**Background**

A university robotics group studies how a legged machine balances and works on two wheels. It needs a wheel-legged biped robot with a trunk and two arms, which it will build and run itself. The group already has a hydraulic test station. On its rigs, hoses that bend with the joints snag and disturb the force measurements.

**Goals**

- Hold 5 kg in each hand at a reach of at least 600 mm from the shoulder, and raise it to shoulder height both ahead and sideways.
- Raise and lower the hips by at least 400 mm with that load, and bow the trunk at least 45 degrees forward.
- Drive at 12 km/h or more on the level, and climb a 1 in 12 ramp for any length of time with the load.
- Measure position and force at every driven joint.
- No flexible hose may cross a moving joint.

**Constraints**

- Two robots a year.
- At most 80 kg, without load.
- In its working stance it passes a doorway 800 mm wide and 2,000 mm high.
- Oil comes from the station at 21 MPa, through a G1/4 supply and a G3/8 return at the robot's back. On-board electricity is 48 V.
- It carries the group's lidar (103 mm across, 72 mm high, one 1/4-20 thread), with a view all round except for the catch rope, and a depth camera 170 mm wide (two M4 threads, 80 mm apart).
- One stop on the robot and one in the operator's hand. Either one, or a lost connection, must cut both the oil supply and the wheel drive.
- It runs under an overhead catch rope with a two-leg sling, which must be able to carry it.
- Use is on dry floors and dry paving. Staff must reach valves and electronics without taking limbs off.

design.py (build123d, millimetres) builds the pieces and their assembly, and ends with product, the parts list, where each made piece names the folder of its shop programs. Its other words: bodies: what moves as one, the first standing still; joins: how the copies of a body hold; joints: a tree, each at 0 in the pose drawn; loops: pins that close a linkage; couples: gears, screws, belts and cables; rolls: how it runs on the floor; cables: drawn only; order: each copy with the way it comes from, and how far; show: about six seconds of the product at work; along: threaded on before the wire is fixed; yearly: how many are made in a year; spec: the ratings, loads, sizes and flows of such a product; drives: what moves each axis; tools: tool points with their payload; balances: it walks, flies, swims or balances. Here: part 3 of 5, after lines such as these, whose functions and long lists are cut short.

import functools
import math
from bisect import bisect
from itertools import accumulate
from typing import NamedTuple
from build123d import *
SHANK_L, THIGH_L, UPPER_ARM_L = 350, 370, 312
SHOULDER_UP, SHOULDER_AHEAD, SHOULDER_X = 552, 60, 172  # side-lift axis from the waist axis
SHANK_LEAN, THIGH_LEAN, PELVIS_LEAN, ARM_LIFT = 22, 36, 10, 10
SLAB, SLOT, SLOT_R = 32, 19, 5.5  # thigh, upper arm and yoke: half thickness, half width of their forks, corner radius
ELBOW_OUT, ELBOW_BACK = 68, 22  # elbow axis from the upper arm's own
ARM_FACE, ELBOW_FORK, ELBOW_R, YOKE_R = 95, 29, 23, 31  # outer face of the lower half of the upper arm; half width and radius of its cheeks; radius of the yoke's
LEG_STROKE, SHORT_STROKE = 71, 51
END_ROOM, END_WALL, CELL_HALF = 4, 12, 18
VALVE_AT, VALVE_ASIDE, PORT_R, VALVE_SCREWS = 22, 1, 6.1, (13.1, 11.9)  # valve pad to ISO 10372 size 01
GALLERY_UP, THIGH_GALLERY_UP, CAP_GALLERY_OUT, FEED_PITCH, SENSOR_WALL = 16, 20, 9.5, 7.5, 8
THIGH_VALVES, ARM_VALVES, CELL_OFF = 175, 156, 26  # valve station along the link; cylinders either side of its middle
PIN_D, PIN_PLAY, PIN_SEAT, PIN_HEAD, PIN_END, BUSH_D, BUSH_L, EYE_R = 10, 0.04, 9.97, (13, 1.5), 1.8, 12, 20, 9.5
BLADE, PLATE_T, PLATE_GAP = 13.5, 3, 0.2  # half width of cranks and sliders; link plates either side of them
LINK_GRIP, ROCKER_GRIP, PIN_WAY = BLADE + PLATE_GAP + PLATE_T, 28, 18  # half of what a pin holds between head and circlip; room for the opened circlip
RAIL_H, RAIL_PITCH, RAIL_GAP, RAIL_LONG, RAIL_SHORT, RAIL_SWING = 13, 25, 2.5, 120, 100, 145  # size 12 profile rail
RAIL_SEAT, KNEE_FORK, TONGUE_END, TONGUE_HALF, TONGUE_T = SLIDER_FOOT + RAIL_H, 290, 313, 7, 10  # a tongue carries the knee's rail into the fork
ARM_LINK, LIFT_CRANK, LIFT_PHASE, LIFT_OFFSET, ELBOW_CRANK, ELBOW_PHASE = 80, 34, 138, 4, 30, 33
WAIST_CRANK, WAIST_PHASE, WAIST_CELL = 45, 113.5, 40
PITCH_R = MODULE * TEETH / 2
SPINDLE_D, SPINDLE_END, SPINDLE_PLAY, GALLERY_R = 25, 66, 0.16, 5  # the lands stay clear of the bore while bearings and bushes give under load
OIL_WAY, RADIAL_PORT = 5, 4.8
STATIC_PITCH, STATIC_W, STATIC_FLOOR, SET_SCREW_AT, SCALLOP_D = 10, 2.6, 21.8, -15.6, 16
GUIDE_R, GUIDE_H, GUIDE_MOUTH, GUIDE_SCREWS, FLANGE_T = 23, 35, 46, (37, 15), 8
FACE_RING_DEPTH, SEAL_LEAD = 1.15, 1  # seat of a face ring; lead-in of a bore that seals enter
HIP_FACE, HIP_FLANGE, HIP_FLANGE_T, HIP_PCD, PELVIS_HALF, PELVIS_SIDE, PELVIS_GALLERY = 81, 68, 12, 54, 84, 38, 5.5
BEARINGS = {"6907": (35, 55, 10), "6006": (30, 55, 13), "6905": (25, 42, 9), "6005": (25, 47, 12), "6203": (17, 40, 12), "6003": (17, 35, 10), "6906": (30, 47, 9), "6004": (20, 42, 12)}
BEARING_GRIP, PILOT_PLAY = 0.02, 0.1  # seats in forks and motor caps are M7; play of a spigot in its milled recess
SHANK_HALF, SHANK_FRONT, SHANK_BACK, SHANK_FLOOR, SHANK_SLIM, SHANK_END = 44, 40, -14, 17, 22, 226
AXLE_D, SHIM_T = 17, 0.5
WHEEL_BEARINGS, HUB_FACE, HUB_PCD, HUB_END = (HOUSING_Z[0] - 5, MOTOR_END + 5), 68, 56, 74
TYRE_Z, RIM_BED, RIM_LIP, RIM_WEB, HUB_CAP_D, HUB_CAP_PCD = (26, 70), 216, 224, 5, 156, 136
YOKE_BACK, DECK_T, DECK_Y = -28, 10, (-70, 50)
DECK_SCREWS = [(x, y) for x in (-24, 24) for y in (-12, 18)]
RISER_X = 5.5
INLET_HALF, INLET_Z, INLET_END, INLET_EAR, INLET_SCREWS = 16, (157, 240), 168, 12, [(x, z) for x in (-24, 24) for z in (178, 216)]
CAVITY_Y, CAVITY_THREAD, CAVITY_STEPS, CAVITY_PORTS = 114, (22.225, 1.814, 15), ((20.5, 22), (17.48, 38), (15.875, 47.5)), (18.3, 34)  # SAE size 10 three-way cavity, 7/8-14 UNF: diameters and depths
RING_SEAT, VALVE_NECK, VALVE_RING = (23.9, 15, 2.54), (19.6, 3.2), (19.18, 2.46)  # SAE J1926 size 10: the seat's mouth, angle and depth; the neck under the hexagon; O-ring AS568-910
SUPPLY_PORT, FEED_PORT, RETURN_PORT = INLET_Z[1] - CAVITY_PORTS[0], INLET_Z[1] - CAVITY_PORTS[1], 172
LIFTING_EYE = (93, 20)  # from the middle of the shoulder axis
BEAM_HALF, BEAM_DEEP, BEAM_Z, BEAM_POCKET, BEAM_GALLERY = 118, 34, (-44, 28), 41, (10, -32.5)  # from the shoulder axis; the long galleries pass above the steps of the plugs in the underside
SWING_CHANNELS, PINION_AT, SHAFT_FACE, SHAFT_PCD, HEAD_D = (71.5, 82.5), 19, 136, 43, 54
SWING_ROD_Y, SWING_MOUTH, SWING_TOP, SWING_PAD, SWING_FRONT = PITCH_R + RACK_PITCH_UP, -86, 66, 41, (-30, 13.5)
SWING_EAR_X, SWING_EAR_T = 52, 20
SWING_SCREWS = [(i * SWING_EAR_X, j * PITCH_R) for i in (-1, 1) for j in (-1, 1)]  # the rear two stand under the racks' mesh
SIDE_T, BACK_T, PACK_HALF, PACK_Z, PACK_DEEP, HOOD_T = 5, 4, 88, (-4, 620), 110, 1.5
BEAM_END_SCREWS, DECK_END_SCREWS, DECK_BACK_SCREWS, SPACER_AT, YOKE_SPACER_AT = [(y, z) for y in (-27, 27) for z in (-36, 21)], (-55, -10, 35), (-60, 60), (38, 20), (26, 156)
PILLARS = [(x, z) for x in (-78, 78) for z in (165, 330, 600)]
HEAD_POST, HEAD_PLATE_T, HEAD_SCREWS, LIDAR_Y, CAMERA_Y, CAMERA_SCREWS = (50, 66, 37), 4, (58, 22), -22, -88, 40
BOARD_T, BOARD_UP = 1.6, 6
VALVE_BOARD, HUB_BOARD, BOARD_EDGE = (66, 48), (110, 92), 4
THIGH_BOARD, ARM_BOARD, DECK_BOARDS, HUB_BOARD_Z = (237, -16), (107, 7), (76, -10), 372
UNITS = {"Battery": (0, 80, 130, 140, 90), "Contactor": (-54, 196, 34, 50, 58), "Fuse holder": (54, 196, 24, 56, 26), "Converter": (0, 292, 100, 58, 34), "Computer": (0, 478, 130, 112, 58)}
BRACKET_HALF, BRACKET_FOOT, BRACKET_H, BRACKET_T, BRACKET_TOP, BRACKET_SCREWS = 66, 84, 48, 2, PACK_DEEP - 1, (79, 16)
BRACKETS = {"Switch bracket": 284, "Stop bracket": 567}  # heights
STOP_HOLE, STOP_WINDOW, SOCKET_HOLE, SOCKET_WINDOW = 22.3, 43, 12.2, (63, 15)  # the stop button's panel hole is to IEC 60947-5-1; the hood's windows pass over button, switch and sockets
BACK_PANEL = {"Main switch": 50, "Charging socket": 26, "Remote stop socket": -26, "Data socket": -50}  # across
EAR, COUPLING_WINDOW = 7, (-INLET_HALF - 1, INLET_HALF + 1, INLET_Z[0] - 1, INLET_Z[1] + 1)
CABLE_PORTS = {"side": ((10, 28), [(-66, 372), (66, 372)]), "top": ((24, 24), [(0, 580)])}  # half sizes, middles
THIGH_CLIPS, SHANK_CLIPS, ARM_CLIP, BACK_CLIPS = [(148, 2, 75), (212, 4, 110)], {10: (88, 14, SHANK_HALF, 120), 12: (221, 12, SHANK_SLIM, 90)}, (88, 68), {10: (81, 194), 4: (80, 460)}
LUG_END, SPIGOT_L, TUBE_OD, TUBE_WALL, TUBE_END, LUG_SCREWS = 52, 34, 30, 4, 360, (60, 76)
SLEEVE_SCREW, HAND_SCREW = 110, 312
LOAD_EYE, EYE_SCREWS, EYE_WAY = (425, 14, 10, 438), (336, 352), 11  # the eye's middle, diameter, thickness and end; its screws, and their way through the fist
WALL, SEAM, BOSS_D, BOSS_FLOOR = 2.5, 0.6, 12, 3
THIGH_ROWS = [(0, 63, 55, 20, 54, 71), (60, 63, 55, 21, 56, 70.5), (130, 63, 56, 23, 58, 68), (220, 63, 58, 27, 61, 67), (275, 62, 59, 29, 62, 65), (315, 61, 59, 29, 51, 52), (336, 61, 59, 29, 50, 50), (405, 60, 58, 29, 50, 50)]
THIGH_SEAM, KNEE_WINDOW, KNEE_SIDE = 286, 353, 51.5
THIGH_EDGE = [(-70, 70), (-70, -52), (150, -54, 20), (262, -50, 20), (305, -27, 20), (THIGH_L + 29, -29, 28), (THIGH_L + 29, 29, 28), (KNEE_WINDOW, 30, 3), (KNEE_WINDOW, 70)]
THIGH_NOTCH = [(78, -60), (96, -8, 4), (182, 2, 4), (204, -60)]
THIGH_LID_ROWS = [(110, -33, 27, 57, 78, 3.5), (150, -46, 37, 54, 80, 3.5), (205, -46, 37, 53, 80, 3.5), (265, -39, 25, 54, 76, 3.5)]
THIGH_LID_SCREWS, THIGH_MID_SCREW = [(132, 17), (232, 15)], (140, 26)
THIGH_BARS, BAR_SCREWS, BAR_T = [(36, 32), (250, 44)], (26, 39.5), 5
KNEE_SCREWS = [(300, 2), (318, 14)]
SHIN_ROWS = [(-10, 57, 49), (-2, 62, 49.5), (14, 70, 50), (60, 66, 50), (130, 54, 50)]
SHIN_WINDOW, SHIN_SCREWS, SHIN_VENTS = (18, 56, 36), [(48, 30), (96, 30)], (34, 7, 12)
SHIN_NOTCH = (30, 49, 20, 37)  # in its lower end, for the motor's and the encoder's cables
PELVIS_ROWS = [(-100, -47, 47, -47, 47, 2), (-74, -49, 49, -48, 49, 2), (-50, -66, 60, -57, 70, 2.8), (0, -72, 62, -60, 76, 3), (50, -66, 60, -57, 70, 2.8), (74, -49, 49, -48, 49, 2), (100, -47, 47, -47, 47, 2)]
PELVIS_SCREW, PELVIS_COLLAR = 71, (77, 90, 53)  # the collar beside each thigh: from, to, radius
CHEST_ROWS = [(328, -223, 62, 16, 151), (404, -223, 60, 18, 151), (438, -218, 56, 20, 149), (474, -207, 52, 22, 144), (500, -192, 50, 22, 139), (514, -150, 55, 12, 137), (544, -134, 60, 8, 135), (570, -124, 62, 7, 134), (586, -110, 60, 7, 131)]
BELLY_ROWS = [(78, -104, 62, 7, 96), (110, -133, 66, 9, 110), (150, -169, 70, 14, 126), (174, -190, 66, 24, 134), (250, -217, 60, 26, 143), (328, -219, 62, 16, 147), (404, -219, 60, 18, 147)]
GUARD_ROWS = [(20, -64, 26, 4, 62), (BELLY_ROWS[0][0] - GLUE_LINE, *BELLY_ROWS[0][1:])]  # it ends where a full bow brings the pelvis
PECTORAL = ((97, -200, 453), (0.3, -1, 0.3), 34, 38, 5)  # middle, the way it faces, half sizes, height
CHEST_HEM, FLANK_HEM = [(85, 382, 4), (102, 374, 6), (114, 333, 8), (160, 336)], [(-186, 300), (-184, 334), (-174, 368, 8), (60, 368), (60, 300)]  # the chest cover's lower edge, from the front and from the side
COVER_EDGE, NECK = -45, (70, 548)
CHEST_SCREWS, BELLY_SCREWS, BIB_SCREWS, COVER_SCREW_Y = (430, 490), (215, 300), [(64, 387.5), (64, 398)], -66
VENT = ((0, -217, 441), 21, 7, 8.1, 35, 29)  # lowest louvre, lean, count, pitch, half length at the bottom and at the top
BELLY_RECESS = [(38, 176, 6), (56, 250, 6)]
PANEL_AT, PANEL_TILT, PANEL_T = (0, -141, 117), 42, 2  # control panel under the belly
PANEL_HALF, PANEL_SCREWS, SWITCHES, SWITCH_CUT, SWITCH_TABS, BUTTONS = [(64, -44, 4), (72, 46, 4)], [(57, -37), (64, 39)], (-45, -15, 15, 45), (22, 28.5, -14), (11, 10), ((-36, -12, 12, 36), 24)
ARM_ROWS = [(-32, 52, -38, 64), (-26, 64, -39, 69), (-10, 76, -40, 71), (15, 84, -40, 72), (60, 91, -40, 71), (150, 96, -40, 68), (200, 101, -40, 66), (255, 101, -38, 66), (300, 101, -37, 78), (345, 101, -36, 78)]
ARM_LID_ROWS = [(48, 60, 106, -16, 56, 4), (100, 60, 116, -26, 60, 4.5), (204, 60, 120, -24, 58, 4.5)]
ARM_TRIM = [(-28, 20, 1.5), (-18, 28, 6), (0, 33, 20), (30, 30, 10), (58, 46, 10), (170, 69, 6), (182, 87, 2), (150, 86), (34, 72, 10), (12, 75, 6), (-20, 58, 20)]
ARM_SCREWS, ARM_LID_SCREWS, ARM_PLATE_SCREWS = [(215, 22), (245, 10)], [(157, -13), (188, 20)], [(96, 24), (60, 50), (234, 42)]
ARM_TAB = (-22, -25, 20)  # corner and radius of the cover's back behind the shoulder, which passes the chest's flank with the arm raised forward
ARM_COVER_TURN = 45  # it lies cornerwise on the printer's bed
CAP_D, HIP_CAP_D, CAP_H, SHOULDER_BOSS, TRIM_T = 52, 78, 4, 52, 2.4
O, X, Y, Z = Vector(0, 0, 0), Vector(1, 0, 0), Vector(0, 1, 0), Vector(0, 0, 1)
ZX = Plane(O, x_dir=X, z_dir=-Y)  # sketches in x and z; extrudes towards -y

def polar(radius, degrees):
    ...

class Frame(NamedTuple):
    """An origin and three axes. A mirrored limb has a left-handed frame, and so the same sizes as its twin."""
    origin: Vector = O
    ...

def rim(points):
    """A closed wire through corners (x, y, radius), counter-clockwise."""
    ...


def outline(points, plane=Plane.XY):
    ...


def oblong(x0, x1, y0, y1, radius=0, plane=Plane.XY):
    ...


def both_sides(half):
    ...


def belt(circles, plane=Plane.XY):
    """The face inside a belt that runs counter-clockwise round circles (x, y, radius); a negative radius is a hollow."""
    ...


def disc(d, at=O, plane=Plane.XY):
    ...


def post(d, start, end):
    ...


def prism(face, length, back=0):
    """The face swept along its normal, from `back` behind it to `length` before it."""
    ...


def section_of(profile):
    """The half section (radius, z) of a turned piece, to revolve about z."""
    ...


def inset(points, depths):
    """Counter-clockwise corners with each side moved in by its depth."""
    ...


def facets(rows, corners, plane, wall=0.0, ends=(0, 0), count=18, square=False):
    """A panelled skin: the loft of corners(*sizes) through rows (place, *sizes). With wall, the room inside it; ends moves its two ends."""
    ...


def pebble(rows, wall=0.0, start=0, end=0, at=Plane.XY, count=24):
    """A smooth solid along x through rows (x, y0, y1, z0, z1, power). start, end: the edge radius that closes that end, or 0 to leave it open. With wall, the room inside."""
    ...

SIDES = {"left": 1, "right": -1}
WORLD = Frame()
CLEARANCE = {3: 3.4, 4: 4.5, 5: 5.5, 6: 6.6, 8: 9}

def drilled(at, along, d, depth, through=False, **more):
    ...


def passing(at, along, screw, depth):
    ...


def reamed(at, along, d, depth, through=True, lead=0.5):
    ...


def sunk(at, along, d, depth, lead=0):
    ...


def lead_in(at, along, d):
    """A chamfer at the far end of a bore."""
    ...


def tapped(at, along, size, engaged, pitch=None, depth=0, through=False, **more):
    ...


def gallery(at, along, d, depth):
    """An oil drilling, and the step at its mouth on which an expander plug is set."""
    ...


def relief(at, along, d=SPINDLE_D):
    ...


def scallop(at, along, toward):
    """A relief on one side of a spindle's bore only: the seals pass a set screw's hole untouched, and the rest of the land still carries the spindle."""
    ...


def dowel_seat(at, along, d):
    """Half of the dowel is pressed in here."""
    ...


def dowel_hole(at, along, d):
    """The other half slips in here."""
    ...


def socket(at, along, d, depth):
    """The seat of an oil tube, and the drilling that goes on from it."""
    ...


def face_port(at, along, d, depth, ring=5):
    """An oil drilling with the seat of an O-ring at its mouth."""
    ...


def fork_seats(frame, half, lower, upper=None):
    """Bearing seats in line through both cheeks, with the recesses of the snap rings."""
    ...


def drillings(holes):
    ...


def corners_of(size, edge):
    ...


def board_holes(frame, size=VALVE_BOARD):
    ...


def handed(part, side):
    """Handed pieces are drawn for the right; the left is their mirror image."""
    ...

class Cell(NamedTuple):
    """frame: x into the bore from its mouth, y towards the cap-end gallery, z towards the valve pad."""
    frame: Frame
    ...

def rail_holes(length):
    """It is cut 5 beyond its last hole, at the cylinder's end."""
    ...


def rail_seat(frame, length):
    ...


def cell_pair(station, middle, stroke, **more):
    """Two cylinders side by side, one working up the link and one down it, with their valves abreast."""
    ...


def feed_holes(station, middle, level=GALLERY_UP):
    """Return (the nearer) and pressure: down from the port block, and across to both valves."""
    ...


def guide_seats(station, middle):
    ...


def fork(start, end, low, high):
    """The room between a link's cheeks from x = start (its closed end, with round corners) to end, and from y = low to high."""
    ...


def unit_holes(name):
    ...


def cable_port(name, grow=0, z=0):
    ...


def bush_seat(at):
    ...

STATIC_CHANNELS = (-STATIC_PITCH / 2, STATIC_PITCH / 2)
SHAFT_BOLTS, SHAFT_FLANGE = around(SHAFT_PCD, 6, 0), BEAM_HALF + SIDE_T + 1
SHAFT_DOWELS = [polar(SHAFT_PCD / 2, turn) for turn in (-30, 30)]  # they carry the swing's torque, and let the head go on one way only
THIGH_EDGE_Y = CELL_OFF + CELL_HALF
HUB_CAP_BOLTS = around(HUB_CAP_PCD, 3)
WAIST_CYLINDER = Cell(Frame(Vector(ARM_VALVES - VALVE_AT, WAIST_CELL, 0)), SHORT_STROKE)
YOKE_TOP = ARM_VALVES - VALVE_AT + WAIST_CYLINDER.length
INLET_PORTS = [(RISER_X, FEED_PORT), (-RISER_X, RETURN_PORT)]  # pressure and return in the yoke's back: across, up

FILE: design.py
YOKE_HOLES = [*WAIST_CYLINDER.holes(), *fork_seats(WORLD, SLAB, "6005"), *guide_seats(ARM_VALVES, 0), *rail_seat(WAIST_CYLINDER.rail(RAIL_SHORT), RAIL_SHORT),
              *(h for s in (-1, 1) for h in (*gallery((ARM_VALVES + s * FEED_PITCH, YOKE_BACK, GALLERY_UP), Y, 5.2, WAIST_CELL + VALVE_ASIDE - YOKE_BACK), drilled((ARM_VALVES + s * FEED_PITCH, 0, SLAB), -Z, OIL_WAY, SLAB - s * RISER_X),
                                              *socket((YOKE_TOP, 0, s * RISER_X), -X, 6, YOKE_TOP - ARM_VALVES - s * FEED_PITCH))),
              *(drilled((z, YOKE_BACK, x), Y, 6, -YOKE_BACK) for x, z in INLET_PORTS), *(tapped((z, YOKE_BACK, x), Y, 6, 13) for x, z in INLET_SCREWS),
              *(tapped((YOKE_TOP, -y, x), -X, 6, 10) for x, y in DECK_SCREWS), *(tapped((YOKE_SPACER_AT[1], YOKE_BACK, s * YOKE_SPACER_AT[0]), Y, 5, 8) for s in (-1, 1))]


def make_waist_yoke():
    front, mouth, seat = WAIST_CELL + CELL_HALF, WAIST_CYLINDER.frame.origin.X, WAIST_CELL - RAIL_SEAT
    with BuildPart() as yoke:
        extrude(belt([(0, 0, YOKE_R), (24, YOKE_BACK - 20, -20), (YOKE_TOP - 1, YOKE_BACK + 1, 1), (YOKE_TOP - 1, front - 1, 1), (126, front - 10, 10), (74, 50, -20)]), SLAB, both=True)
        for room in ((mouth, -40, seat, front), (32, -40, -YOKE_R, front), (mouth, -40, -YOKE_R, seat - 10)):
            add(fork(*room), mode=Mode.SUBTRACT)
        extrude(oblong(56, 116, -18, -1, 7.5), SLAB, both=True, mode=Mode.SUBTRACT)
        extrude(WAIST_CYLINDER.pocket(), WAIST_CYLINDER.sensor_floor - SLAB, mode=Mode.SUBTRACT)
        add(drillings(YOKE_HOLES), mode=Mode.SUBTRACT)
    return yoke.part


# ================================================================ inlet block: x across, y back and z up from the waist axis
PORTS = {"Supply coupling": (SUPPLY_PORT, 7, 13.157, 11.8, 19), "Return coupling": (RETURN_PORT, 10, 16.662, 15, 22)}  # G1/4 and G3/8: height, drilling, thread, core, spanner
CAVITY = Vector(0, CAVITY_Y, INLET_Z[1])
SEAT_TAPER = RING_SEAT[2] * math.tan(math.radians(RING_SEAT[1]))
INLET_HOLES = [drilled(CAVITY, -Z, RING_SEAT[0] - 2 * SEAT_TAPER, RING_SEAT[2] + 1, kind="seat", lead=SEAT_TAPER, ramp=RING_SEAT[2]),
               drilled(CAVITY, -Z, *CAVITY_STEPS[0], thread=CAVITY_THREAD), *(reamed(CAVITY - Z * start, -Z, d, end - start, False) for (_, start), (d, end) in zip(CAVITY_STEPS, CAVITY_STEPS[1:])),
               drilled(CAVITY - Z * CAVITY_STEPS[-1][1], -Z, 14, CAVITY.Z - CAVITY_STEPS[-1][1] - RETURN_PORT + 3),
               *(h for x, z in INLET_PORTS for h in face_port((x, -YOKE_BACK, z), Y, 7, CAVITY_Y + YOKE_BACK, 7)), *(passing((x, -YOKE_BACK, z), Y, 6, INLET_EAR) for x, z in INLET_SCREWS),
               *(h for z, d, thread, core, _ in PORTS.values() for h in (drilled((0, INLET_END, z), -Y, core, 15.5, thread=(thread, 1.337, 13.1)), drilled((0, INLET_END - 15.5, z), -Y, d, INLET_END - 15.5 - CAVITY_Y)))]


def make_inlet_block():
    """Leads the oil through the pack, so that the hoses are coupled outside its hood, and holds the stop valve: supply above, the robot's pressure line in the middle, return at its nose."""
    face, (x, low), (_, high) = -YOKE_BACK, INLET_SCREWS[-2], INLET_SCREWS[-1]
    with BuildPart() as block:
        extrude(oblong(face, INLET_END, *INLET_Z, 0, Plane.YZ), INLET_HALF, both=True)
        extrude(oblong(face, face + INLET_EAR, low - 8, high + 8, 0, Plane.YZ), x + 8, both=True)
        extrude(oblong(60, CAVITY_Y - 16, RETURN_PORT + 8, FEED_PORT - 8, 7, Plane.YZ), INLET_HALF, both=True, mode=Mode.SUBTRACT)
        add(drillings(INLET_HOLES), mode=Mode.SUBTRACT)
    return block.part


# ================================================================ shoulder beam and swing block: from the middle of the shoulder axis
SWING_CELLS = {side: Cell(Frame(Vector(s * CELL_OFF, SWING_ROD_Y, SWING_MOUTH), -Z, X * s, Y), SHORT_STROKE, SWING_PAD, -1) for side, s in SIDES.items()}
SWING_RAILS = {side: Frame(Vector(s * CELL_OFF, SWING_ROD_Y + RAIL_SEAT, SWING_TOP - RAIL_SWING / 2), -Z, X, -Y) for side, s in SIDES.items()}
SWING_BOTTOM, SWING_BACK, BEAM_PORT = SWING_MOUTH - SWING_CELLS["left"].length, SWING_ROD_Y + SWING_PAD, 7
SWING_HOLES = [*(h for side in SIDES for h in SWING_CELLS[side].holes() + rail_seat(SWING_RAILS[side], RAIL_SWING)), *(passing((x, y, BEAM_Z[0]), -Z, 8, SWING_EAR_T) for x, y in SWING_SCREWS),
               *(dowel_seat((s * SWING_EAR_X, 0, BEAM_Z[0]), -Z, 6) for s in (-1, 1)),
               *(drilled(rail.point(x, 0, SWING_ROD_Y + RAIL_SEAT - SWING_FRONT[0]), Y, 5.5, SWING_FRONT[1] - SWING_FRONT[0], True) for rail in SWING_RAILS.values() for x in rail_holes(RAIL_SWING)[-2:]),  # ways to the rails' lowest screws
               *(tapped((s * SPACER_AT[0], SWING_BACK, SPACER_AT[1]), -Y, 5, 8) for s in (-1, 1)),
               *(h for s in (-1, 1) for z in [SWING_MOUTH - VALVE_AT + s * FEED_PITCH] for h in (
                   *gallery((s * THIGH_EDGE_Y, SWING_ROD_Y + GALLERY_UP, z), -X * s, 5.2, THIGH_EDGE_Y + CELL_OFF + VALVE_ASIDE), *gallery((s * RISER_X, SWING_BACK, z), -Y, 6, SWING_BACK - s * BEAM_PORT),
                   *face_port((s * RISER_X, s * BEAM_PORT, BEAM_Z[0]), -Z, 5.2, BEAM_Z[0] - z), *socket((s * RISER_X, SHOULDER_AHEAD, SWING_BOTTOM), Z, 6, z - SWING_BOTTOM)))]


def make_swing_block():
    (front, neck), wide, seat, face = SWING_FRONT, THIGH_EDGE_Y, SWING_ROD_Y + RAIL_SEAT, SWING_ROD_Y - SWING_CELLS["left"].sensor_floor
    top, under, ear = BEAM_Z[0], BEAM_Z[0] - SWING_EAR_T, SWING_EAR_X + 8
    with BuildPart() as block:
        extrude(outline([(front, top), (front, -124), (face, -124, 6.5), (face, SWING_BOTTOM), (SWING_BACK, SWING_BOTTOM), (SWING_BACK, SWING_TOP), (seat, SWING_TOP), (seat, SWING_MOUTH, 6.5), (neck, SWING_MOUTH, 6.5),
                         (neck, under, 6.5), (-front, under), (-front, top)], Plane.YZ), ear, both=True)
        extrude(outline(both_sides([(wide, SWING_BOTTOM), (wide, under), (ear, under), (ear, top), (wide, top), (wide, SWING_TOP)]), ZX), 80, both=True, mode=Mode.INTERSECT)
        extrude(oblong(-BEAM_POCKET - 1, BEAM_POCKET + 1, neck, 44, 6.5, Plane.XY.offset(top)), -SWING_EAR_T - 7, mode=Mode.SUBTRACT)  # the racks' way between the ears
        for s in (-1, 1):  # room for the pressure sensors
            extrude(outline([(s * 13, -140), (s * 13, -96, 6.5), (s * 50, -96), (s * 50, -140)], ZX.offset(-face)), 50, mode=Mode.SUBTRACT)
        add(drillings(SWING_HOLES), mode=Mode.SUBTRACT)
    return block.part


BEAM_RECESS = BEAM_HALF - BEARINGS["6906"][2] - 1.5
BEAM_HOLES = [*(h for s in (-1, 1) for h in (
    reamed((s * BEAM_HALF, 0, 0), -X * s, 23, BEAM_HALF - BEAM_POCKET, lead=0), reamed((s * BEAM_RECESS, 0, 0), -X * s, SPINDLE_D, BEAM_RECESS - 60, False, SEAL_LEAD),
    sunk((s * BEAM_HALF, 0, 0), -X * s, 41, BEAM_HALF - BEAM_RECESS), sunk((s * BEAM_HALF, 0, 0), -X * s, BEARINGS["6906"][1], BEARINGS["6906"][2], 0.5),
    drilled((s * RISER_X, s * BEAM_PORT, BEAM_Z[0]), Z, 5, BEAM_GALLERY[1] - BEAM_Z[0]),
    *(g for j, x in zip((-s, s), SWING_CHANNELS) for g in gallery((s * BEAM_HALF, j * BEAM_GALLERY[0], BEAM_GALLERY[1]), -X * s, 8, BEAM_HALF + 1) + gallery((s * x, j * (BEAM_GALLERY[0] - 1.5), BEAM_Z[0]), Z, OIL_WAY, -BEAM_Z[0] - 6)),
    *(relief(X * s * x, X * s) for x in SWING_CHANNELS), dowel_hole((s * SWING_EAR_X, 0, BEAM_Z[0]), Z, 6), tapped((s * LIFTING_EYE[0], LIFTING_EYE[1], BEAM_Z[1]), -Z, 10, 17, 1.5),
    *(tapped((s * BEAM_HALF, y, z), -X * s, 5, 9) for y, z in BEAM_END_SCREWS), *(tapped((s * HEAD_SCREWS[0], j * HEAD_SCREWS[1], BEAM_Z[1]), -Z, 5, 9) for j in (-1, 1)))),
    *(tapped((x, y, BEAM_Z[0]), Z, 8, 15) for x, y in SWING_SCREWS)]


def make_shoulder_beam():
    with BuildPart() as beam:
        extrude(oblong(-BEAM_DEEP, BEAM_DEEP, *BEAM_Z, 0, Plane.YZ), BEAM_HALF, both=True)
        for y, floor in ((-PITCH_R - 4, -PITCH_R - 4), (17, BEAM_Z[0])):  # room for the pinions, and the racks' way behind them
            extrude(oblong(-BEAM_POCKET, BEAM_POCKET, y, 50, 6.5, Plane.XY.offset(floor)), 80, mode=Mode.SUBTRACT)
        for s in (-1, 1):
            extrude(oblong(s * 62, s * 102, -26, 0, 7, ZX.offset(-20)), -20, mode=Mode.SUBTRACT)
        add(drillings(BEAM_HOLES), mode=Mode.SUBTRACT)
    return beam.part

# ================================================================ shoulder head and upper arm: x down, y outward, z back
HEAD_FOOT, HEAD_TIP = SHAFT_FACE - SHOULDER_X, polar(LIFT_CRANK, LIFT_PHASE)
HEAD_HOLES = [reamed((0, 0, SLOT - 0.2), -Z, SPINDLE_D, 2 * SLOT - 0.4, lead=SEAL_LEAD), lead_in((0, 0, 0.2 - SLOT), Z, SPINDLE_D), bush_seat(HEAD_TIP),
              *(h for z in STATIC_CHANNELS for h in (*face_port((0, HEAD_FOOT, z), Y, OIL_WAY, -HEAD_FOOT - 10), relief(Z * z, Z))), *(dowel_hole((p.X, HEAD_FOOT, p.Y), Y, 6)._replace(depth=FLANGE_T + 1.5, through=True) for p in SHAFT_DOWELS),
              *(tapped((p.X, HEAD_FOOT, p.Y), Y, 5, FLANGE_T, through=True) for p in SHAFT_BOLTS), *(h for s in (-1, 1) for h in (tapped((-19.5, 0, s * SET_SCREW_AT), X, 4, 8, through=True), scallop(Z * s * SET_SCREW_AT, Z, -X)))]


def make_shoulder_head():
    with BuildPart() as head:
        extrude(disc(HEAD_D - PILOT_PLAY, O, ZX.offset(-HEAD_FOOT)), -FLANGE_T)
        neck = HEAD_FOOT + FLANGE_T
        extrude(belt([(-18, neck + 3.5, -3.5), (-22, neck - 0.5, 0.5), (22, neck - 0.5, 0.5), (18, neck + 3.5, -3.5), (0, 0, 20), (HEAD_TIP.X, HEAD_TIP.Y, EYE_R)]), BLADE, both=True)
        extrude(belt([(-4.5, -1.5, 15), (4.5, -1.5, 15), (0, 0, 14.5)]), SLOT - 0.2, both=True)  # boss, low where the links pass
        add(drillings(HEAD_HOLES), mode=Mode.SUBTRACT)
    return head.part


ARM_MIDDLE = ELBOW_OUT - CELL_OFF
ARM_INNER, ARM_OUTER = ARM_MIDDLE - THIGH_EDGE_Y, ARM_MIDDLE + THIGH_EDGE_Y
LIFT_CELL, ELBOW_CELL = cell_pair(ARM_VALVES, ARM_MIDDLE, SHORT_STROKE, sensor="Angled pressure sensor")
ELBOW_AXIS = WORLD.inner((UPPER_ARM_L, ELBOW_OUT, ELBOW_BACK), X, -Z, Y)
ARM_BOARD_FRAME = WORLD.inner((ARM_BOARD[0], ARM_OUTER, ARM_BOARD[1]), -X, Z, Y)
ARM_STEP, LEAD_WAY, LEAD_CHANNEL = 184, ARM_VALVES - 14, (14, 10)
arm_face = lambda x: ARM_OUTER if x < ARM_STEP else ARM_FACE
ARM_HOLES = [*LIFT_CELL.holes(), *ELBOW_CELL.holes(), *feed_holes(ARM_VALVES, ARM_MIDDLE), *fork_seats(WORLD, SLAB, "6905"), *fork_seats(ELBOW_AXIS, ELBOW_FORK, "6003"), *board_holes(ARM_BOARD_FRAME),
             drilled((59, ARM_MIDDLE - CELL_OFF + LIFT_OFFSET, -SLAB), Z, PIN_WAY, 2 * SLAB, True),  # way of the lift rod eye's pin
             tapped((*ARM_CLIP, SLAB), -Z, 4, 6),
             *(tapped((x, arm_face(x), z), -Y, 4, 7 if x < ARM_STEP else ARM_FACE - ELBOW_OUT - SLOT, through=x > ARM_STEP) for x, z in ARM_SCREWS + ARM_LID_SCREWS), *(tapped((x, y, -SLAB), Z, 4, 6) for x, y in ARM_PLATE_SCREWS)]


@functools.cache
def arm_body():
    lift_mouth, elbow_mouth = LIFT_CELL.frame.origin.X, ELBOW_CELL.frame.origin.X
    lift_end, elbow_end, cheek, end = lift_mouth + LIFT_CELL.length, elbow_mouth - ELBOW_CELL.length, ELBOW_OUT + ELBOW_FORK, UPPER_ARM_L + ELBOW_R
    with BuildPart() as arm:
        extrude(belt([(0, 0, 27), (46, ARM_INNER - 20, -20), (lift_end - 1, ARM_INNER + 1, 1), (lift_end + 9.5, ELBOW_OUT - ELBOW_FORK - 9.5, -9.5), (end + 5, ELBOW_OUT - ELBOW_FORK, 0), (end + 5, cheek, 0),
                      (276, cheek - 1, 1), (268, ARM_FACE + 9.5, -9.5), (ARM_STEP - 1, ARM_FACE - 1, 1), (ARM_STEP - 13, ARM_OUTER + 9.5, -9.5), (elbow_end + 1, ARM_OUTER - 1, 1), (elbow_end - 9.5, 72, -9.5), (34, 52.5, 10)]), 50, both=True)
        extrude(belt([(-40, -SLAB, 0), (244, 10 - SLAB, 10), (296, -19, -20), (UPPER_ARM_L, ELBOW_BACK, ELBOW_R), (280, SLAB + 20, -20), (-40, SLAB, 0)], ZX), 120, both=True, mode=Mode.INTERSECT)
        add([fork(lift_mouth, -40, -40, ARM_MIDDLE), fork(elbow_end, -40, -40, 100)], mode=Mode.SUBTRACT)
        extrude(oblong(elbow_mouth, end + 20, ELBOW_OUT - SLOT, ELBOW_OUT + SLOT, SLOT_R), 50, both=True, mode=Mode.SUBTRACT)
        for cell in (LIFT_CELL, ELBOW_CELL):
            extrude(cell.pocket(), cell.sensor_floor - SLAB, mode=Mode.SUBTRACT)
        wide, deep = LEAD_CHANNEL  # the pressure sensors' leads are laid in here with their plugs on, and the arm plate shuts them in
        extrude(oblong(LEAD_WAY - wide / 2, LEAD_WAY + wide / 2, ARM_MIDDLE - CELL_OFF, ARM_OUTER + wide, 6.5, Plane.XY.offset(-SLAB)), deep, mode=Mode.SUBTRACT)
        add(drillings(ARM_HOLES), mode=Mode.SUBTRACT)
    return arm.part


def make_upper_arm(side):
    return handed(arm_body(), side)


# ================================================================ forearm: x to the hand, y up, z outward
LUG_TIP = polar(ELBOW_CRANK, ELBOW_PHASE)
LUG_HOLES = [reamed((0, 0, BLADE), -Z, AXLE_D, 2 * BLADE), bush_seat(LUG_TIP), tapped((0, -16, 0), Y, 5, 8.5, through=True), *(tapped((x, -TUBE_OD / 2 + TUBE_WALL, 0), Y, 5, 9) for x in LUG_SCREWS)]
TUBE_HOLES = [*(passing((x, -TUBE_OD / 2, 0), Y, 5, TUBE_WALL + 1) for x in LUG_SCREWS + EYE_SCREWS), *(tapped((x, -TUBE_OD / 2, 0), Y, 4, TUBE_WALL + 1, through=True) for x in (SLEEVE_SCREW, HAND_SCREW))]


def make_forearm_lug():
    with BuildPart() as lug:
        extrude(belt([(0, -1, 15), (LUG_END - 1, -15, 1), (LUG_END - 1, 15, 1), (44, 26, -10), (LUG_TIP.X, LUG_TIP.Y, EYE_R)]), BLADE, both=True)
        add(post(TUBE_OD - 2 * TUBE_WALL - 0.3, (LUG_END, 0, 0), (LUG_END + SPIGOT_L, 0, 0)))
        add(drillings(LUG_HOLES), mode=Mode.SUBTRACT)
    return lug.part


def make_forearm_tube():
    with BuildPart() as tube:
        extrude(disc(TUBE_OD, O, Plane.YZ.offset(LUG_END)) - disc(TUBE_OD - 2 * TUBE_WALL, O, Plane.YZ.offset(LUG_END)), TUBE_END - LUG_END)
        add(drillings(TUBE_HOLES), mode=Mode.SUBTRACT)
    return tube.part


LOAD_EYE_HOLES = [drilled((LOAD_EYE[0], 0, LOAD_EYE[2] / 2), -Z, LOAD_EYE[1], LOAD_EYE[2], True, lead=SEAL_LEAD), lead_in((LOAD_EYE[0], 0, -LOAD_EYE[2] / 2), Z, LOAD_EYE[1]),
                  *(tapped((x, -TUBE_OD / 2 + TUBE_WALL, 0), Y, 5, 9) for x in EYE_SCREWS)]


def make_load_eye():
    """Screwed into the tube's end, it reaches out through the fist: the load's locking carabiner hangs on metal, and the print bears nothing."""
    at, _, thick, end = LOAD_EYE
    start, spigot, r = TUBE_END - SPIGOT_L, TUBE_OD / 2 - TUBE_WALL - 0.15, TUBE_OD / 2 - 2.5
    with BuildPart() as eye:
        revolve(outline([(start, 0), (start, spigot - 0.5), (start + 0.5, spigot), (TUBE_END, spigot), (TUBE_END, r), (end, r, 6), (end, 0)]), Axis.X)
        for s in (-1, 1):
            extrude(oblong(at - 12, end + 1, -r - 1, r + 1, 0, Plane.XY.offset(s * thick / 2)), s * r, mode=Mode.SUBTRACT)
        add(drillings(LOAD_EYE_HOLES), mode=Mode.SUBTRACT)
    return eye.part


# ================================================================ torso frame, pack and head mount
def plate_taps(spots, size, thick):
    return [tapped((p[0], p[1], thick), -Z, size, thick, through=True) for p in map(tuple, spots)]


DECK_Z = YOKE_TOP + DECK_T / 2
DECK_HOLES = [*(passing((x, y, DECK_T), -Z, 6, DECK_T) for x, y in DECK_SCREWS), *(tapped((s * BEAM_HALF, y, DECK_T / 2), -X * s, 5, 9) for s in (-1, 1) for y in DECK_END_SCREWS),
              *(tapped((x, DECK_Y[1], DECK_T / 2), -Y, 5, 10) for x in DECK_BACK_SCREWS), *(tapped(p + Vector(s * DECK_BOARDS[0], DECK_BOARDS[1], DECK_T), -Z, 3, DECK_T, through=True) for s in (-1, 1) for p in corners_of(VALVE_BOARD, BOARD_EDGE))]


def make_deck():
    with BuildPart() as deck:
        extrude(oblong(-BEAM_HALF, BEAM_HALF, *DECK_Y, 1), DECK_T)
        for window in ((-13, 13, -54, -26), (-14, 14, -8, 8), *((s * 46, s * 100, y0, y1) for s in (-1, 1) for y0, y1 in ((-62, -40), (20, 32)))):  # probe, oil tubes, cables
            extrude(oblong(*window, 5.5), DECK_T, mode=Mode.SUBTRACT)
        add(drillings(DECK_HOLES), mode=Mode.SUBTRACT)
    return deck.part


SIDE_HOLES = plate_taps([(COVER_SCREW_Y, z) for z in CHEST_SCREWS + BELLY_SCREWS], 4, SIDE_T)
SIDE_BOLTS = [(y - SHOULDER_AHEAD, z + SHOULDER_UP) for y, z in BEAM_END_SCREWS] + [(y, DECK_Z) for y in DECK_END_SCREWS]


def make_side_plate():
    """x back and y up from the waist axis. Its round hole keeps the shoulder bearing in."""
    top, front, back = SHOULDER_UP + BEAM_Z[1], -SHOULDER_AHEAD - BEAM_DEEP, DECK_Y[1]
    with BuildPart() as plate:
        with BuildSketch():
            add(outline([(front, 204, 6), (-50, 204, 10), (back, 232, 6), (back, 440, 30), (BEAM_DEEP - SHOULDER_AHEAD + 4, top, 6), (front, top, 3)]))
            add([outline(w) for w in ([(-52, 268, 8), (32, 268, 8), (-52, 360, 8)], [(34, 292, 8), (34, 420, 8), (-48, 380, 8)], [(-52, 400, 8), (24, 440, 8), (-12, 498, 8), (-52, 498, 8)])], mode=Mode.SUBTRACT)
            with Locations((-SHOULDER_AHEAD, SHOULDER_UP)):
                Circle(21.5, mode=Mode.SUBTRACT)
            with Locations(*SIDE_BOLTS):
                Circle(CLEARANCE[5] / 2, mode=Mode.SUBTRACT)
        extrude(amount=SIDE_T)
        add(drillings(SIDE_HOLES), mode=Mode.SUBTRACT)
    return plate.part


BACK_HOLES = plate_taps([p + Vector(*UNITS[name][:2]) for name in UNITS for p in unit_holes(name)] + PILLARS + both_sides([*BACK_CLIPS.values()]), 4, BACK_T)
BRACKET_SPOTS = corners_of([2 * v for v in BRACKET_SCREWS], 0)
BACK_HOLES += plate_taps([p + Y * z for z in BRACKETS.values() for p in BRACKET_SPOTS], 4, BACK_T)
BACK_HOLES += plate_taps([p + Y * HUB_BOARD_Z for p in corners_of(HUB_BOARD, BOARD_EDGE)], 3, BACK_T)
UPPER_SPACERS, LOWER_SPACERS = both_sides([(SPACER_AT[0], SHOULDER_UP + SPACER_AT[1])]), both_sides([YOKE_SPACER_AT])
BACK_BOLTS = [(x, DECK_Z) for x in DECK_BACK_SCREWS] + UPPER_SPACERS + LOWER_SPACERS


def make_back_plate():
    """x across and y up from the waist axis."""
    with BuildPart() as plate:
        with BuildSketch():
            add(oblong(-PACK_HALF, PACK_HALF, *PACK_Z, 4))
            add([oblong(*COUPLING_WINDOW, 2), oblong(-50, 50, 24, 136, 12), oblong(-50, 50, 432, 524, 12), *(Pos(at) * cable_port(name) for name, (_, middles) in CABLE_PORTS.items() for at in middles)], mode=Mode.SUBTRACT)
            with Locations(*BACK_BOLTS):
                Circle(CLEARANCE[5] / 2, mode=Mode.SUBTRACT)
        extrude(amount=BACK_T)
        add(drillings(BACK_HOLES), mode=Mode.SUBTRACT)
    return plate.part


HOOD_R, HOOD_GAP = 2, 0.5
HOOD_LOUVRES = [(x, z) for x in (-34, 34) for z in range(430, 531, 14)]


def hood_face():
    """The flat back of the hood, between its bends."""
    edge = HOOD_R + HOOD_T
    with BuildSketch() as face:
        add(oblong(edge - PACK_HALF, PACK_HALF - edge, PACK_Z[0] + edge, PACK_Z[1] - edge))
        add([oblong(*COUPLING_WINDOW, 2), *(oblong(x - 26, x + 26, z - 2.5, z + 2.5, 2.4) for x, z in HOOD_LOUVRES)], mode=Mode.SUBTRACT)
        with Locations(*PILLARS):
            Circle(CLEARANCE[4] / 2, mode=Mode.SUBTRACT)
        with Locations((0, BRACKETS["Stop bracket"])):
            Circle(STOP_WINDOW / 2, mode=Mode.SUBTRACT)
        with Locations((0, BRACKETS["Switch bracket"])):
            RectangleRounded(*(2 * half for half in SOCKET_WINDOW), 5, mode=Mode.SUBTRACT)
    return face.sketch


def make_pack_hood():
    """Its back lies on z = 0; four flanges stand up towards the back plate. It carries nothing that is wired, and comes off by its six screws."""
    edge, high, (low, top) = HOOD_R + HOOD_T, PACK_DEEP + HOOD_T - HOOD_GAP, PACK_Z
    flange = [(-edge, 0), (0, 0, edge), (0, high), (-HOOD_T, high), (-HOOD_T, HOOD_T, HOOD_R), (-edge, HOOD_T)]
    with BuildPart() as hood:
        extrude(hood_face(), HOOD_T)
        for at, out, half in (((PACK_HALF, (low + top) / 2), X, (top - low) / 2), ((-PACK_HALF, (low + top) / 2), -X, (top - low) / 2), ((0, top), Y, PACK_HALF), ((0, low), -Y, PACK_HALF)):
            extrude(outline(flange, Plane(Vector(*at), x_dir=out, z_dir=out.cross(Z))), half - edge - HOOD_GAP, both=True)
    return hood.part


BRACKET_HOLES = {"Switch bracket": [(x, SOCKET_HOLE) for x in BACK_PANEL.values()], "Stop bracket": [(0, STOP_HOLE)]}
FOOT_HOLE = 5.5  # wide, for the four bends between the feet


def make_bracket(name):
    """A hat that stands on the back plate, and holds the switch and the sockets, or the stop button, just under a window of the hood."""
    half, top, t, r = BRACKET_HALF, BRACKET_TOP, BRACKET_T, HOOD_R
    side = [(half, top, r + t), (half, t, r), (BRACKET_FOOT, t), (BRACKET_FOOT, 0), (half - t, 0, r + t), (half - t, top - t, r)]
    with BuildPart() as bracket:
        extrude(outline(both_sides(side), ZX), BRACKET_H / 2, both=True)
        add([post(d, X * x, (x, 0, top)) for x, d in BRACKET_HOLES[name]] + [post(FOOT_HOLE, p, p + Z * t) for p in BRACKET_SPOTS], mode=Mode.SUBTRACT)
    return bracket.part


POST_HOLES = [passing((HEAD_SCREWS[0], s * HEAD_SCREWS[1], HEAD_POST[2]), -Z, 5, HEAD_POST[2]) for s in (-1, 1)]


def make_head_post():
    with BuildPart() as part:
        extrude(oblong(*HEAD_POST[:2], -30, 30, 4), HEAD_POST[2])
        extrude(oblong(-14, 14, 8, HEAD_POST[2] - 8, 6, Plane.YZ), 80, mode=Mode.SUBTRACT)
        add(drillings(POST_HOLES), mode=Mode.SUBTRACT)
    return part.part


def make_head_plate():
    with BuildPart() as plate:
        with BuildSketch():
            add(outline(both_sides([(HEAD_POST[1] + 2, 32, 5), (HEAD_POST[1] + 2, -60, 20), (56, CAMERA_Y - 12, 8)])))
            with GridLocations(2 * HEAD_SCREWS[0], 2 * HEAD_SCREWS[1], 2, 2):
                Circle(CLEARANCE[5] / 2, mode=Mode.SUBTRACT)
            with Locations((0, CAMERA_Y)), GridLocations(2 * CAMERA_SCREWS, 0, 2, 1):
                Circle(CLEARANCE[4] / 2, mode=Mode.SUBTRACT)
            with Locations((0, LIDAR_Y)):
                Circle(3.4, mode=Mode.SUBTRACT)  # the lidar's 1/4-20 screw
        extrude(amount=HEAD_PLATE_T)
    return plate.part


def make_board(size):
    with BuildPart() as board:
        extrude(oblong(-size[0] / 2, size[0] / 2, -size[1] / 2, size[1] / 2, 2), BOARD_T)
        add([post(3.2, p, p + Z * BOARD_T) for p in corners_of(size, BOARD_EDGE)], mode=Mode.SUBTRACT)
    return board.part


BAR_HOLES = plate_taps([(s * BAR_SCREWS[1], 0) for s in (-1, 1)], 4, BAR_T)


def make_cover_bar():
    with BuildPart() as bar:
        with BuildSketch():
            SlotCenterToCenter(2 * BAR_SCREWS[1], 13)
            with GridLocations(2 * BAR_SCREWS[0], 0, 2, 1):
                Circle(2.5, mode=Mode.SUBTRACT)
        extrude(amount=BAR_T)
        add(drillings(BAR_HOLES), mode=Mode.SUBTRACT)
    return bar.part


ARM_PLATE_T = 2


def make_arm_plate():
    """The grey front of the upper arm, with the window in which the elbow's links show."""
    with BuildPart() as plate:
        with BuildSketch():
            add(outline([(48, ARM_INNER, 3), (240, ARM_INNER, 3), (246, 42, 3), (246, 50), (232, 50, 3), (232, 86, 3), (246, 86), (246, 93, 2), (ARM_STEP, 93, 3), (ARM_STEP - 12, ARM_OUTER, 3), (76, ARM_OUTER, 3), (48, 58, 3)]))
            with Locations(*ARM_PLATE_SCREWS):
                Circle(CLEARANCE[4] / 2, mode=Mode.SUBTRACT)
        extrude(amount=ARM_PLATE_T / 2, both=True)
    return plate.part


def make_control_panel():
    with BuildPart() as panel:
        with BuildSketch():
            add(outline(both_sides(PANEL_HALF)))
            with Locations(*((x, SWITCH_CUT[2]) for x in SWITCHES)):
                Rectangle(*SWITCH_CUT[:2], mode=Mode.SUBTRACT)
            with Locations(*((x, BUTTONS[1]) for x in BUTTONS[0])):
                Circle(6.1, mode=Mode.SUBTRACT)
            with Locations(*both_sides(PANEL_SCREWS)):
                Circle(CLEARANCE[3] / 2, mode=Mode.SUBTRACT)
        extrude(amount=PANEL_T)
    return panel.part


# ================================================================ covers, printed
def bosses(spots, reach=70):
    """Each spot is a screw's seat on the frame and the way out from it."""
    return [post(BOSS_D, at, Vector(at) + way * reach) for at, way in spots]


def screw_ways(spots, reach=90):
    return [s for at, way in spots for s in (post(CLEARANCE[4], Vector(at) - way, Vector(at) + way * 5), post(8.4, Vector(at) + way * BOSS_FLOOR, Vector(at) + way * reach))]


def thigh_corners(ridge, shoulder, half, inner, outer, back=-70):
    return [(back, -inner, 0), (shoulder - 12, -inner, 8), (shoulder, 12 - inner, 6), (shoulder, -half - 6, 4), (ridge, -half, 4), (ridge, half, 4), (shoulder, half + 6, 4), (shoulder, max(outer - 20, half + 11), 6), (shoulder - 18, outer, 10), (back, outer, 0)]


@functools.cache
def thigh_skin(wall=0.0):
    """The crown round the hip, and the panels down the thigh."""
    first = thigh_corners(*THIGH_ROWS[0][1:], 0)
    crown = inset(first, [wall] * 9 + [0]) if wall else first
    return Solid.revolve(outline(crown, Plane.YZ), 180, Axis.Z), facets(THIGH_ROWS, thigh_corners, Plane.YZ, wall, (0, bool(wall)), 30, True)


THIGH_COVER_SPOTS = [((x, y + BAR_T, s * BAR_SCREWS[1]), Y) for x, y in THIGH_BARS for s in (-1, 1)] + [((THIGH_MID_SCREW[0], THIGH_EDGE_Y, THIGH_MID_SCREW[1]), Y)]
KNEE_COVER_SPOTS = [((x, y, s * SLAB), Z * s) for x, y in KNEE_SCREWS for s in (-1, 1)]
THIGH_LID_SPOTS = [((x, y, SLAB), Z) for x, y in THIGH_LID_SCREWS]
CAP_SPIGOT, HIP_CAP_SPIGOT = 30, 54


@functools.cache
def thigh_shell():
    """Thigh and knee cover as one: a ridged front and two sides, open behind."""
    spots, edge = THIGH_COVER_SPOTS + KNEE_COVER_SPOTS, prism(outline(THIGH_EDGE), 100, 100)
    with BuildPart() as shell:
        add([skin.cut(room.cut(*bosses(spots))) & edge for skin, room in zip(thigh_skin(), thigh_skin(WALL))], clean=False)
        add([post(CAP_D + 2, (THIGH_L, 0, s * (KNEE_SIDE - 2.7)), (THIGH_L, 0, s * KNEE_SIDE)) for s in (-1, 1)], clean=False)
        add([prism(outline([(0, -80), (0, -28), (-22, -28), (-30, -20), (-84, -56), (-84, -80)]), 80, 80),  # the crown is open behind, where the oil guide passes
             prism(belt([(0, 0, 49.5), (0, -80, 49.5)]), -40, 80),  # the pelvis reaches in here
             prism(outline(THIGH_NOTCH), -40, 80),
             prism(oblong(122, 250, -30, 24, 10), 85, -55),  # hatch over valves and board
             post(HIP_CAP_SPIGOT, Z * 60, Z * 80), post(CAP_SPIGOT, (THIGH_L, 0, -60), (THIGH_L, 0, 60)), *screw_ways(spots)], mode=Mode.SUBTRACT, clean=False)
    return shell.part


@functools.cache
def thigh_panel(way):
    """The part of the shell above (-1) or below (1) the seam."""
    with BuildPart() as cover:
        add(thigh_shell())
        add(prism(oblong(-100, 100, -100, 100, 0, Plane.YZ.offset(THIGH_SEAM)), *(SEAM / 2, 400)[::way]), mode=Mode.SUBTRACT, clean=False)
    return cover.part


def make_thigh_cover(side):
    return handed(thigh_panel(-1), side)


def make_knee_cover(side):
    return handed(thigh_panel(1), side)


def lid(rows, edge, spots, reach, under):
    """A blister that stands on its two posts, half a seam's width clear of the cover under it."""
    clear = Pos(spots[0][1] * SEAM / 2) * under
    with BuildPart() as part:
        add(pebble(rows, 0, edge, edge))
        for room in (clear, pebble(rows, WALL, edge, edge)):
            add(room.cut(*bosses(spots)), mode=Mode.SUBTRACT, clean=False)
        add(bosses(spots, reach), clean=False)
        add(screw_ways(spots), mode=Mode.SUBTRACT, clean=False)
    return part.part


@functools.cache
def thigh_lid():
    return lid(THIGH_LID_ROWS, 8, THIGH_LID_SPOTS, 36, thigh_skin()[1])


def make_thigh_lid(side):
    return handed(thigh_lid(), side)


def make_cap(d, spigot):
    with BuildPart() as cap:
        revolve(section_of([(spigot / 2 - 2, 0), (spigot / 2 - 2, -2), (spigot / 2 - 0.15, -2), (spigot / 2 - 0.15, 0), (d / 2, 0), (d / 2, CAP_H, 2), (0, CAP_H), (0, 0)]), Axis.Z)
    return cap.part


def shin_corners(front, half):
    return [(10, -half, 0), (front - 15, -half, 4), (front, 12 - half, 4), (front, half - 12, 4), (front - 15, half, 4), (10, half, 0)]


SHIN_SPOTS = [((x, y, s * SHANK_HALF), Z * s) for x, y in SHIN_SCREWS for s in (-1, 1)]


def make_shin_cover():
    start, count, pitch = SHIN_VENTS
    with BuildPart() as cover:
        add(facets(SHIN_ROWS, shin_corners, Plane.YZ, count=26))
        add(facets(SHIN_ROWS, shin_corners, Plane.YZ, WALL, (-0.2, -WALL), 26).cut(*bosses(SHIN_SPOTS)), mode=Mode.SUBTRACT, clean=False)
        add([prism(outline([(-20, 0), (140, 0), (140, 38), (122, 38, 3), (106, 22, 4), (36, 22, 4), (22, 33, 6), (-20, 33)]), 60, 60),
             prism(oblong(*SHIN_WINDOW[:2], -SHIN_WINDOW[2], SHIN_WINDOW[2], 2, ZX), -56, 86),  # shows the wheel's driver
             *(prism(oblong(x - 2, x + 2, 59 - x / 9, 64 - x / 9, 1, Plane.XY.offset(s * 50)), 11, 11) for x in range(start, start + count * pitch, pitch) for s in (-1, 1)),
             *(prism(oblong(*SHIN_NOTCH[:2], *(s * z for z in SHIN_NOTCH[2:]), 4, Plane.YZ.offset(SHIN_ROWS[-1][0])), 4, 4) for s in (-1, 1)),
             *screw_ways(SHIN_SPOTS)], mode=Mode.SUBTRACT, clean=False)
    return cover.part


HUB_CAP_SPOTS = [(p + Z * (HUB_FACE + RIM_WEB), Z) for p in HUB_CAP_BOLTS]


def make_hub_cap():
    z, r = HUB_FACE + RIM_WEB, HUB_CAP_D / 2
    with BuildPart() as cap:
        revolve(section_of([(0, z + 14), (r - 3, z + 14, 3), (r, z), (r - WALL, z), (r - 3 - WALL, z + 14 - WALL), (0, z + 14 - WALL)]), Axis.Z)
        add(bosses(HUB_CAP_SPOTS, 12))
        add(screw_ways(HUB_CAP_SPOTS), mode=Mode.SUBTRACT)
    return cap.part


def pelvis_spots(way):
    return [((s * PELVIS_SCREW, way * PELVIS_SIDE, 0), Y * way) for s in (-1, 1)]


def make_pelvis_cover(way):
    """The front (-1) or the back (1) half, open at the top for the waist."""
    upright = Plane(O, x_dir=X, z_dir=(0, math.sin(math.radians(PELVIS_LEAN)), math.cos(math.radians(PELVIS_LEAN))))
    start, end, r = PELVIS_COLLAR
    with BuildPart() as cover:
        add(pebble(PELVIS_ROWS, at=upright, count=41))
        revolve([outline([(s * start, 0), (s * end, 0), (s * end, r, 2), (s * start, r, 2)]) for s in (-1, 1)], Axis.X)
        add(pebble(PELVIS_ROWS, WALL, at=upright, count=41).cut(*bosses(pelvis_spots(way))), mode=Mode.SUBTRACT)
        split(bisect_by=ZX.offset(-way * SEAM / 2), keep=Keep.TOP if way < 0 else Keep.BOTTOM)
        extrude(oblong(-35, 35, -44, 40, 8, Plane.XY.offset(45)), 60, mode=Mode.SUBTRACT)
        extrude(oblong(-21, 21, -80, 0, 8, Plane.XY.offset(48)), 60, mode=Mode.SUBTRACT)
        extrude(outline([(0, 54), (45, 54), (70, 75), (70, 100), (0, 100)], ZX), 27, both=True, mode=Mode.SUBTRACT)  # the oil guide dips in here
        add(screw_ways(pelvis_spots(way)), mode=Mode.SUBTRACT)
    return cover.part


def torso_corners(front, half, fall, wide):
    return [(half, front, 20), (wide - 24, front + fall, 16), (wide, front + fall + 34, 20), (wide, 30, 0), (-wide, 30, 0), (-wide, front + fall + 34, 20), (24 - wide, front + fall, 16), (-half, front, 20)]


def torso_spots(heights):
    return [((s * (BEAM_HALF + SIDE_T), COVER_SCREW_Y, z), X * s) for z in heights for s in (-1, 1)]


BIB_FACE = -218.5
BIB_SPOTS = [((x, BIB_FACE, z), -Y) for x, z in both_sides(BIB_SCREWS)]


def pectoral(s):
    """The bevelled pad either side of the vent."""
    (x, y, z), (u, v, w), wide, high, rise = PECTORAL
    plane = Plane((s * x, y, z), x_dir=(-v, s * u, 0), z_dir=(s * u, v, w))
    return Solid.make_loft([oblong(less - wide, wide - less, less - high, high - less, 18 - less, plane.offset(up)).outer_wire() for up, less in ((-20, 0), (-1, 0), (rise, 10))], ruled=True)


def make_chest_cover():
    low, lean, count, pitch, bottom, top = VENT
    front, spots = ZX.offset(170), torso_spots(CHEST_SCREWS)
    grille = Plane(low, x_dir=X, z_dir=-Y.rotate(Axis.X, -lean)).offset(-20)
    louvres = [oblong(-half, half, k * pitch, k * pitch + 4.2, 1, grille) for k in range(count) for half in [bottom + (top - bottom) * k / (count - 1)]]
    slits = [outline([(s * 47, 418), (s * 49, 418), (s * 57, 494), (s * 53, 494)], front) for s in (-1, 1)]
    with BuildPart() as cover:
        add(facets(CHEST_ROWS, torso_corners, Plane.XY, count=26))
        add([pectoral(s) for s in (-1, 1)], clean=False)
        add(facets(CHEST_ROWS, torso_corners, Plane.XY, WALL, (-1, -WALL), 26).cut(*bosses(spots + BIB_SPOTS)), mode=Mode.SUBTRACT, clean=False)
        add([prism(outline([(COVER_EDGE, 300), (60, 300), (60, 600), (-24, 600), (-24, 581), (-SHOULDER_AHEAD - 38, 581, 5), (-SHOULDER_AHEAD - 38, SHOULDER_UP - 32, 20), (COVER_EDGE, SHOULDER_UP - 32)], Plane.YZ), 200, 200),
             prism(outline(both_sides(CHEST_HEM + [(160, 300)]), ZX), 300), prism(outline(FLANK_HEM, Plane.YZ), 200, 200), prism(oblong(-NECK[0], NECK[0], NECK[1], 620, 14, ZX), 300),
             *(prism(oblong(s * LIFTING_EYE[0] - 17, s * LIFTING_EYE[0] + 17, LIFTING_EYE[1] - SHOULDER_AHEAD - 14, 0, 10, Plane.XY.offset(570)), 30) for s in (-1, 1)),
             *(prism(face, 70) for face in louvres + slits), *screw_ways(spots + BIB_SPOTS)], mode=Mode.SUBTRACT, clean=False)
    return cover.part


PANEL = WORLD.inner(PANEL_AT, X, polar(1, 90 + PANEL_TILT).X * Y + polar(1, 90 + PANEL_TILT).Y * Z, -polar(1, PANEL_TILT).X * Y - polar(1, PANEL_TILT).Y * Z)


def make_belly_cover():
    face, spots = Plane(PANEL.origin, x_dir=X, z_dir=PANEL.z), torso_spots(BELLY_SCREWS)
    seats = [(5, Vector(at), Y) for at, _ in BIB_SPOTS] + [(4, PANEL.point(x, y, 0), -PANEL.z) for x, y in both_sides(PANEL_SCREWS)]  # of brass inserts
    with BuildPart() as cover:
        add(facets(BELLY_ROWS, torso_corners, Plane.XY))
        add(prism(outline(both_sides([(x + 3, y + math.copysign(2, y), r) for x, y, r in PANEL_HALF]), face), 0, 8), clean=False)
        add(facets(BELLY_ROWS, torso_corners, Plane.XY, WALL, (-1, 1)).cut(*bosses(spots), belly_recess(WALL), *(post(d + 6, at - way, at + way * 9) for d, at, way in seats)), mode=Mode.SUBTRACT, clean=False)
        add([belly_recess(0), prism(oblong(-200, 200, COVER_EDGE, 60), 500), prism(outline(both_sides([(58, -31, 2), (58, 33, 2)]), face), 5, 20), *screw_ways(spots),
             *(post(d, at - way, at + way * 10) for d, at, way in seats), *(post(BOSS_D + 1, at, Vector(at) + way * 5) for at, way in BIB_SPOTS)], mode=Mode.SUBTRACT, clean=False)
    return cover.part


def make_waist_guard():
    """The dark funnel under the belly, before the waist's links."""
    foot, top = (Face(rim(torso_corners(*row[1:]))) for row in GUARD_ROWS)
    with BuildPart() as guard:
        add(facets(GUARD_ROWS, torso_corners, Plane.XY, count=2))
        add([facets(GUARD_ROWS, torso_corners, Plane.XY, WALL, (-0.1, 0.1), 2), prism(oblong(-200, 200, COVER_EDGE, 60), 100)], mode=Mode.SUBTRACT)
        add(prism(Face(top.outer_wire().offset_2d(-0.8)), 100), mode=Mode.INTERSECT)  # both sharp rims are blunted
        add(prism(Face(foot.outer_wire().offset_2d(-1.8)), 100), mode=Mode.SUBTRACT)
    return guard.part


def belly_recess(grow):
    """The sunk panel over the controls, deepest at its top."""
    (x0, z0, r), (x1, z1, _) = BELLY_RECESS
    floor = outline(both_sides([(x0 + grow, -grow, r + grow), (x1 + grow, z1 - z0 + grow, r + grow)]), Plane((0, -189 + grow, z0), x_dir=X, z_dir=(0, -1, -0.27)))
    return Solid.extrude(floor, -Y * 40)


def arm_corners(outer, front, back):
    return [(-36, front, 0), (outer - 7, front, 5), (outer, front + 9, 5), (outer, back - 20, 14), (outer - 18, back, 14), (-36, back, 0)]


@functools.cache
def arm_skin():
    return facets(ARM_ROWS, arm_corners, Plane.YZ, count=26)


ARM_COVER_SPOTS = [((x, arm_face(x), z), Y) for x, z in ARM_SCREWS]
ARM_LID_SPOTS = [((x, arm_face(x), z), Y) for x, z in ARM_LID_SCREWS]

@functools.cache
def arm_shell():
    """Top, outer side and back of the upper arm, and a front that narrows to a strip."""
    front, (top, inner, _) = ARM_ROWS[3][2], ARM_TAB
    with BuildPart() as shell:
        add(arm_skin())
        add(Solid.revolve(section_of([(0, -SHOULDER_BOSS), (CAP_D / 2 + 4, -SHOULDER_BOSS, 4), (CAP_D / 2 + 4, front + 3), (0, front + 3)]), 360, Axis.Z), clean=False)
        add(facets(ARM_ROWS, arm_corners, Plane.YZ, WALL, (WALL, 1), 26).cut(*bosses(ARM_COVER_SPOTS)), mode=Mode.SUBTRACT, clean=False)
        add(prism(belt([(0, 0, 31), (48, ARM_INNER - 14, -14), (236, ARM_INNER + 4, 4), (256, 60, 0), (350, 60, 0), (350, 130, 0), (-40, 130, 0), (-40, 25, 0)]), 100, 100), mode=Mode.INTERSECT, clean=False)
        add([prism(oblong(-50, 60, -50, 36), SLAB + 36, SLAB + 3),  # the top is open over the shoulder head
             prism(outline([(-50, -50), (60, -50), (60, inner), ARM_TAB, (top, 36), (-50, 36)]), 80, -SLAB),
             prism(outline([(54, -20), (54, 44, 8), (172, 68, 6), (188, 90, 3), (360, 92), (360, -20)]), 0, 60),
             prism(outline([(246, -60), (284, -7, 20), (UPPER_ARM_L + 29, -7, 28), (UPPER_ARM_L + 29, 51, 28), (268, 51, 6), (268, 90), (360, 90), (360, -60)], ZX), 200, 200),
             prism(oblong(68, 196, -20, 46, 8, ZX), -80, 120),  # hatch over the board
             post(CAP_SPIGOT, (0, 0, front + 5), (0, 0, -60)), post(CAP_SPIGOT, (UPPER_ARM_L, 90, ELBOW_BACK), (UPPER_ARM_L, 110, ELBOW_BACK)), *screw_ways(ARM_COVER_SPOTS)], mode=Mode.SUBTRACT, clean=False)
    return shell.part


def make_arm_cover(side):
    return handed(arm_shell().rotate(Axis.Y, ARM_COVER_TURN), side)


@functools.cache
def arm_lid():
    return lid(ARM_LID_ROWS, 14, ARM_LID_SPOTS, 5, arm_skin())


def make_arm_lid(side):
    return handed(arm_lid(), side)


def make_arm_trim():
    with BuildPart() as trim:
        extrude(outline(ARM_TRIM), TRIM_T / 2, both=True)
    return trim.part


def clamp_hub(x, reach):
    """A hub that slips over the forearm tube, and the boss of its screw."""
    return [post(TUBE_OD + 7, (x - 18, 0, 0), (x + reach, 0, 0)), post(BOSS_D, (x, 0, 0), (x, -70, 0))]
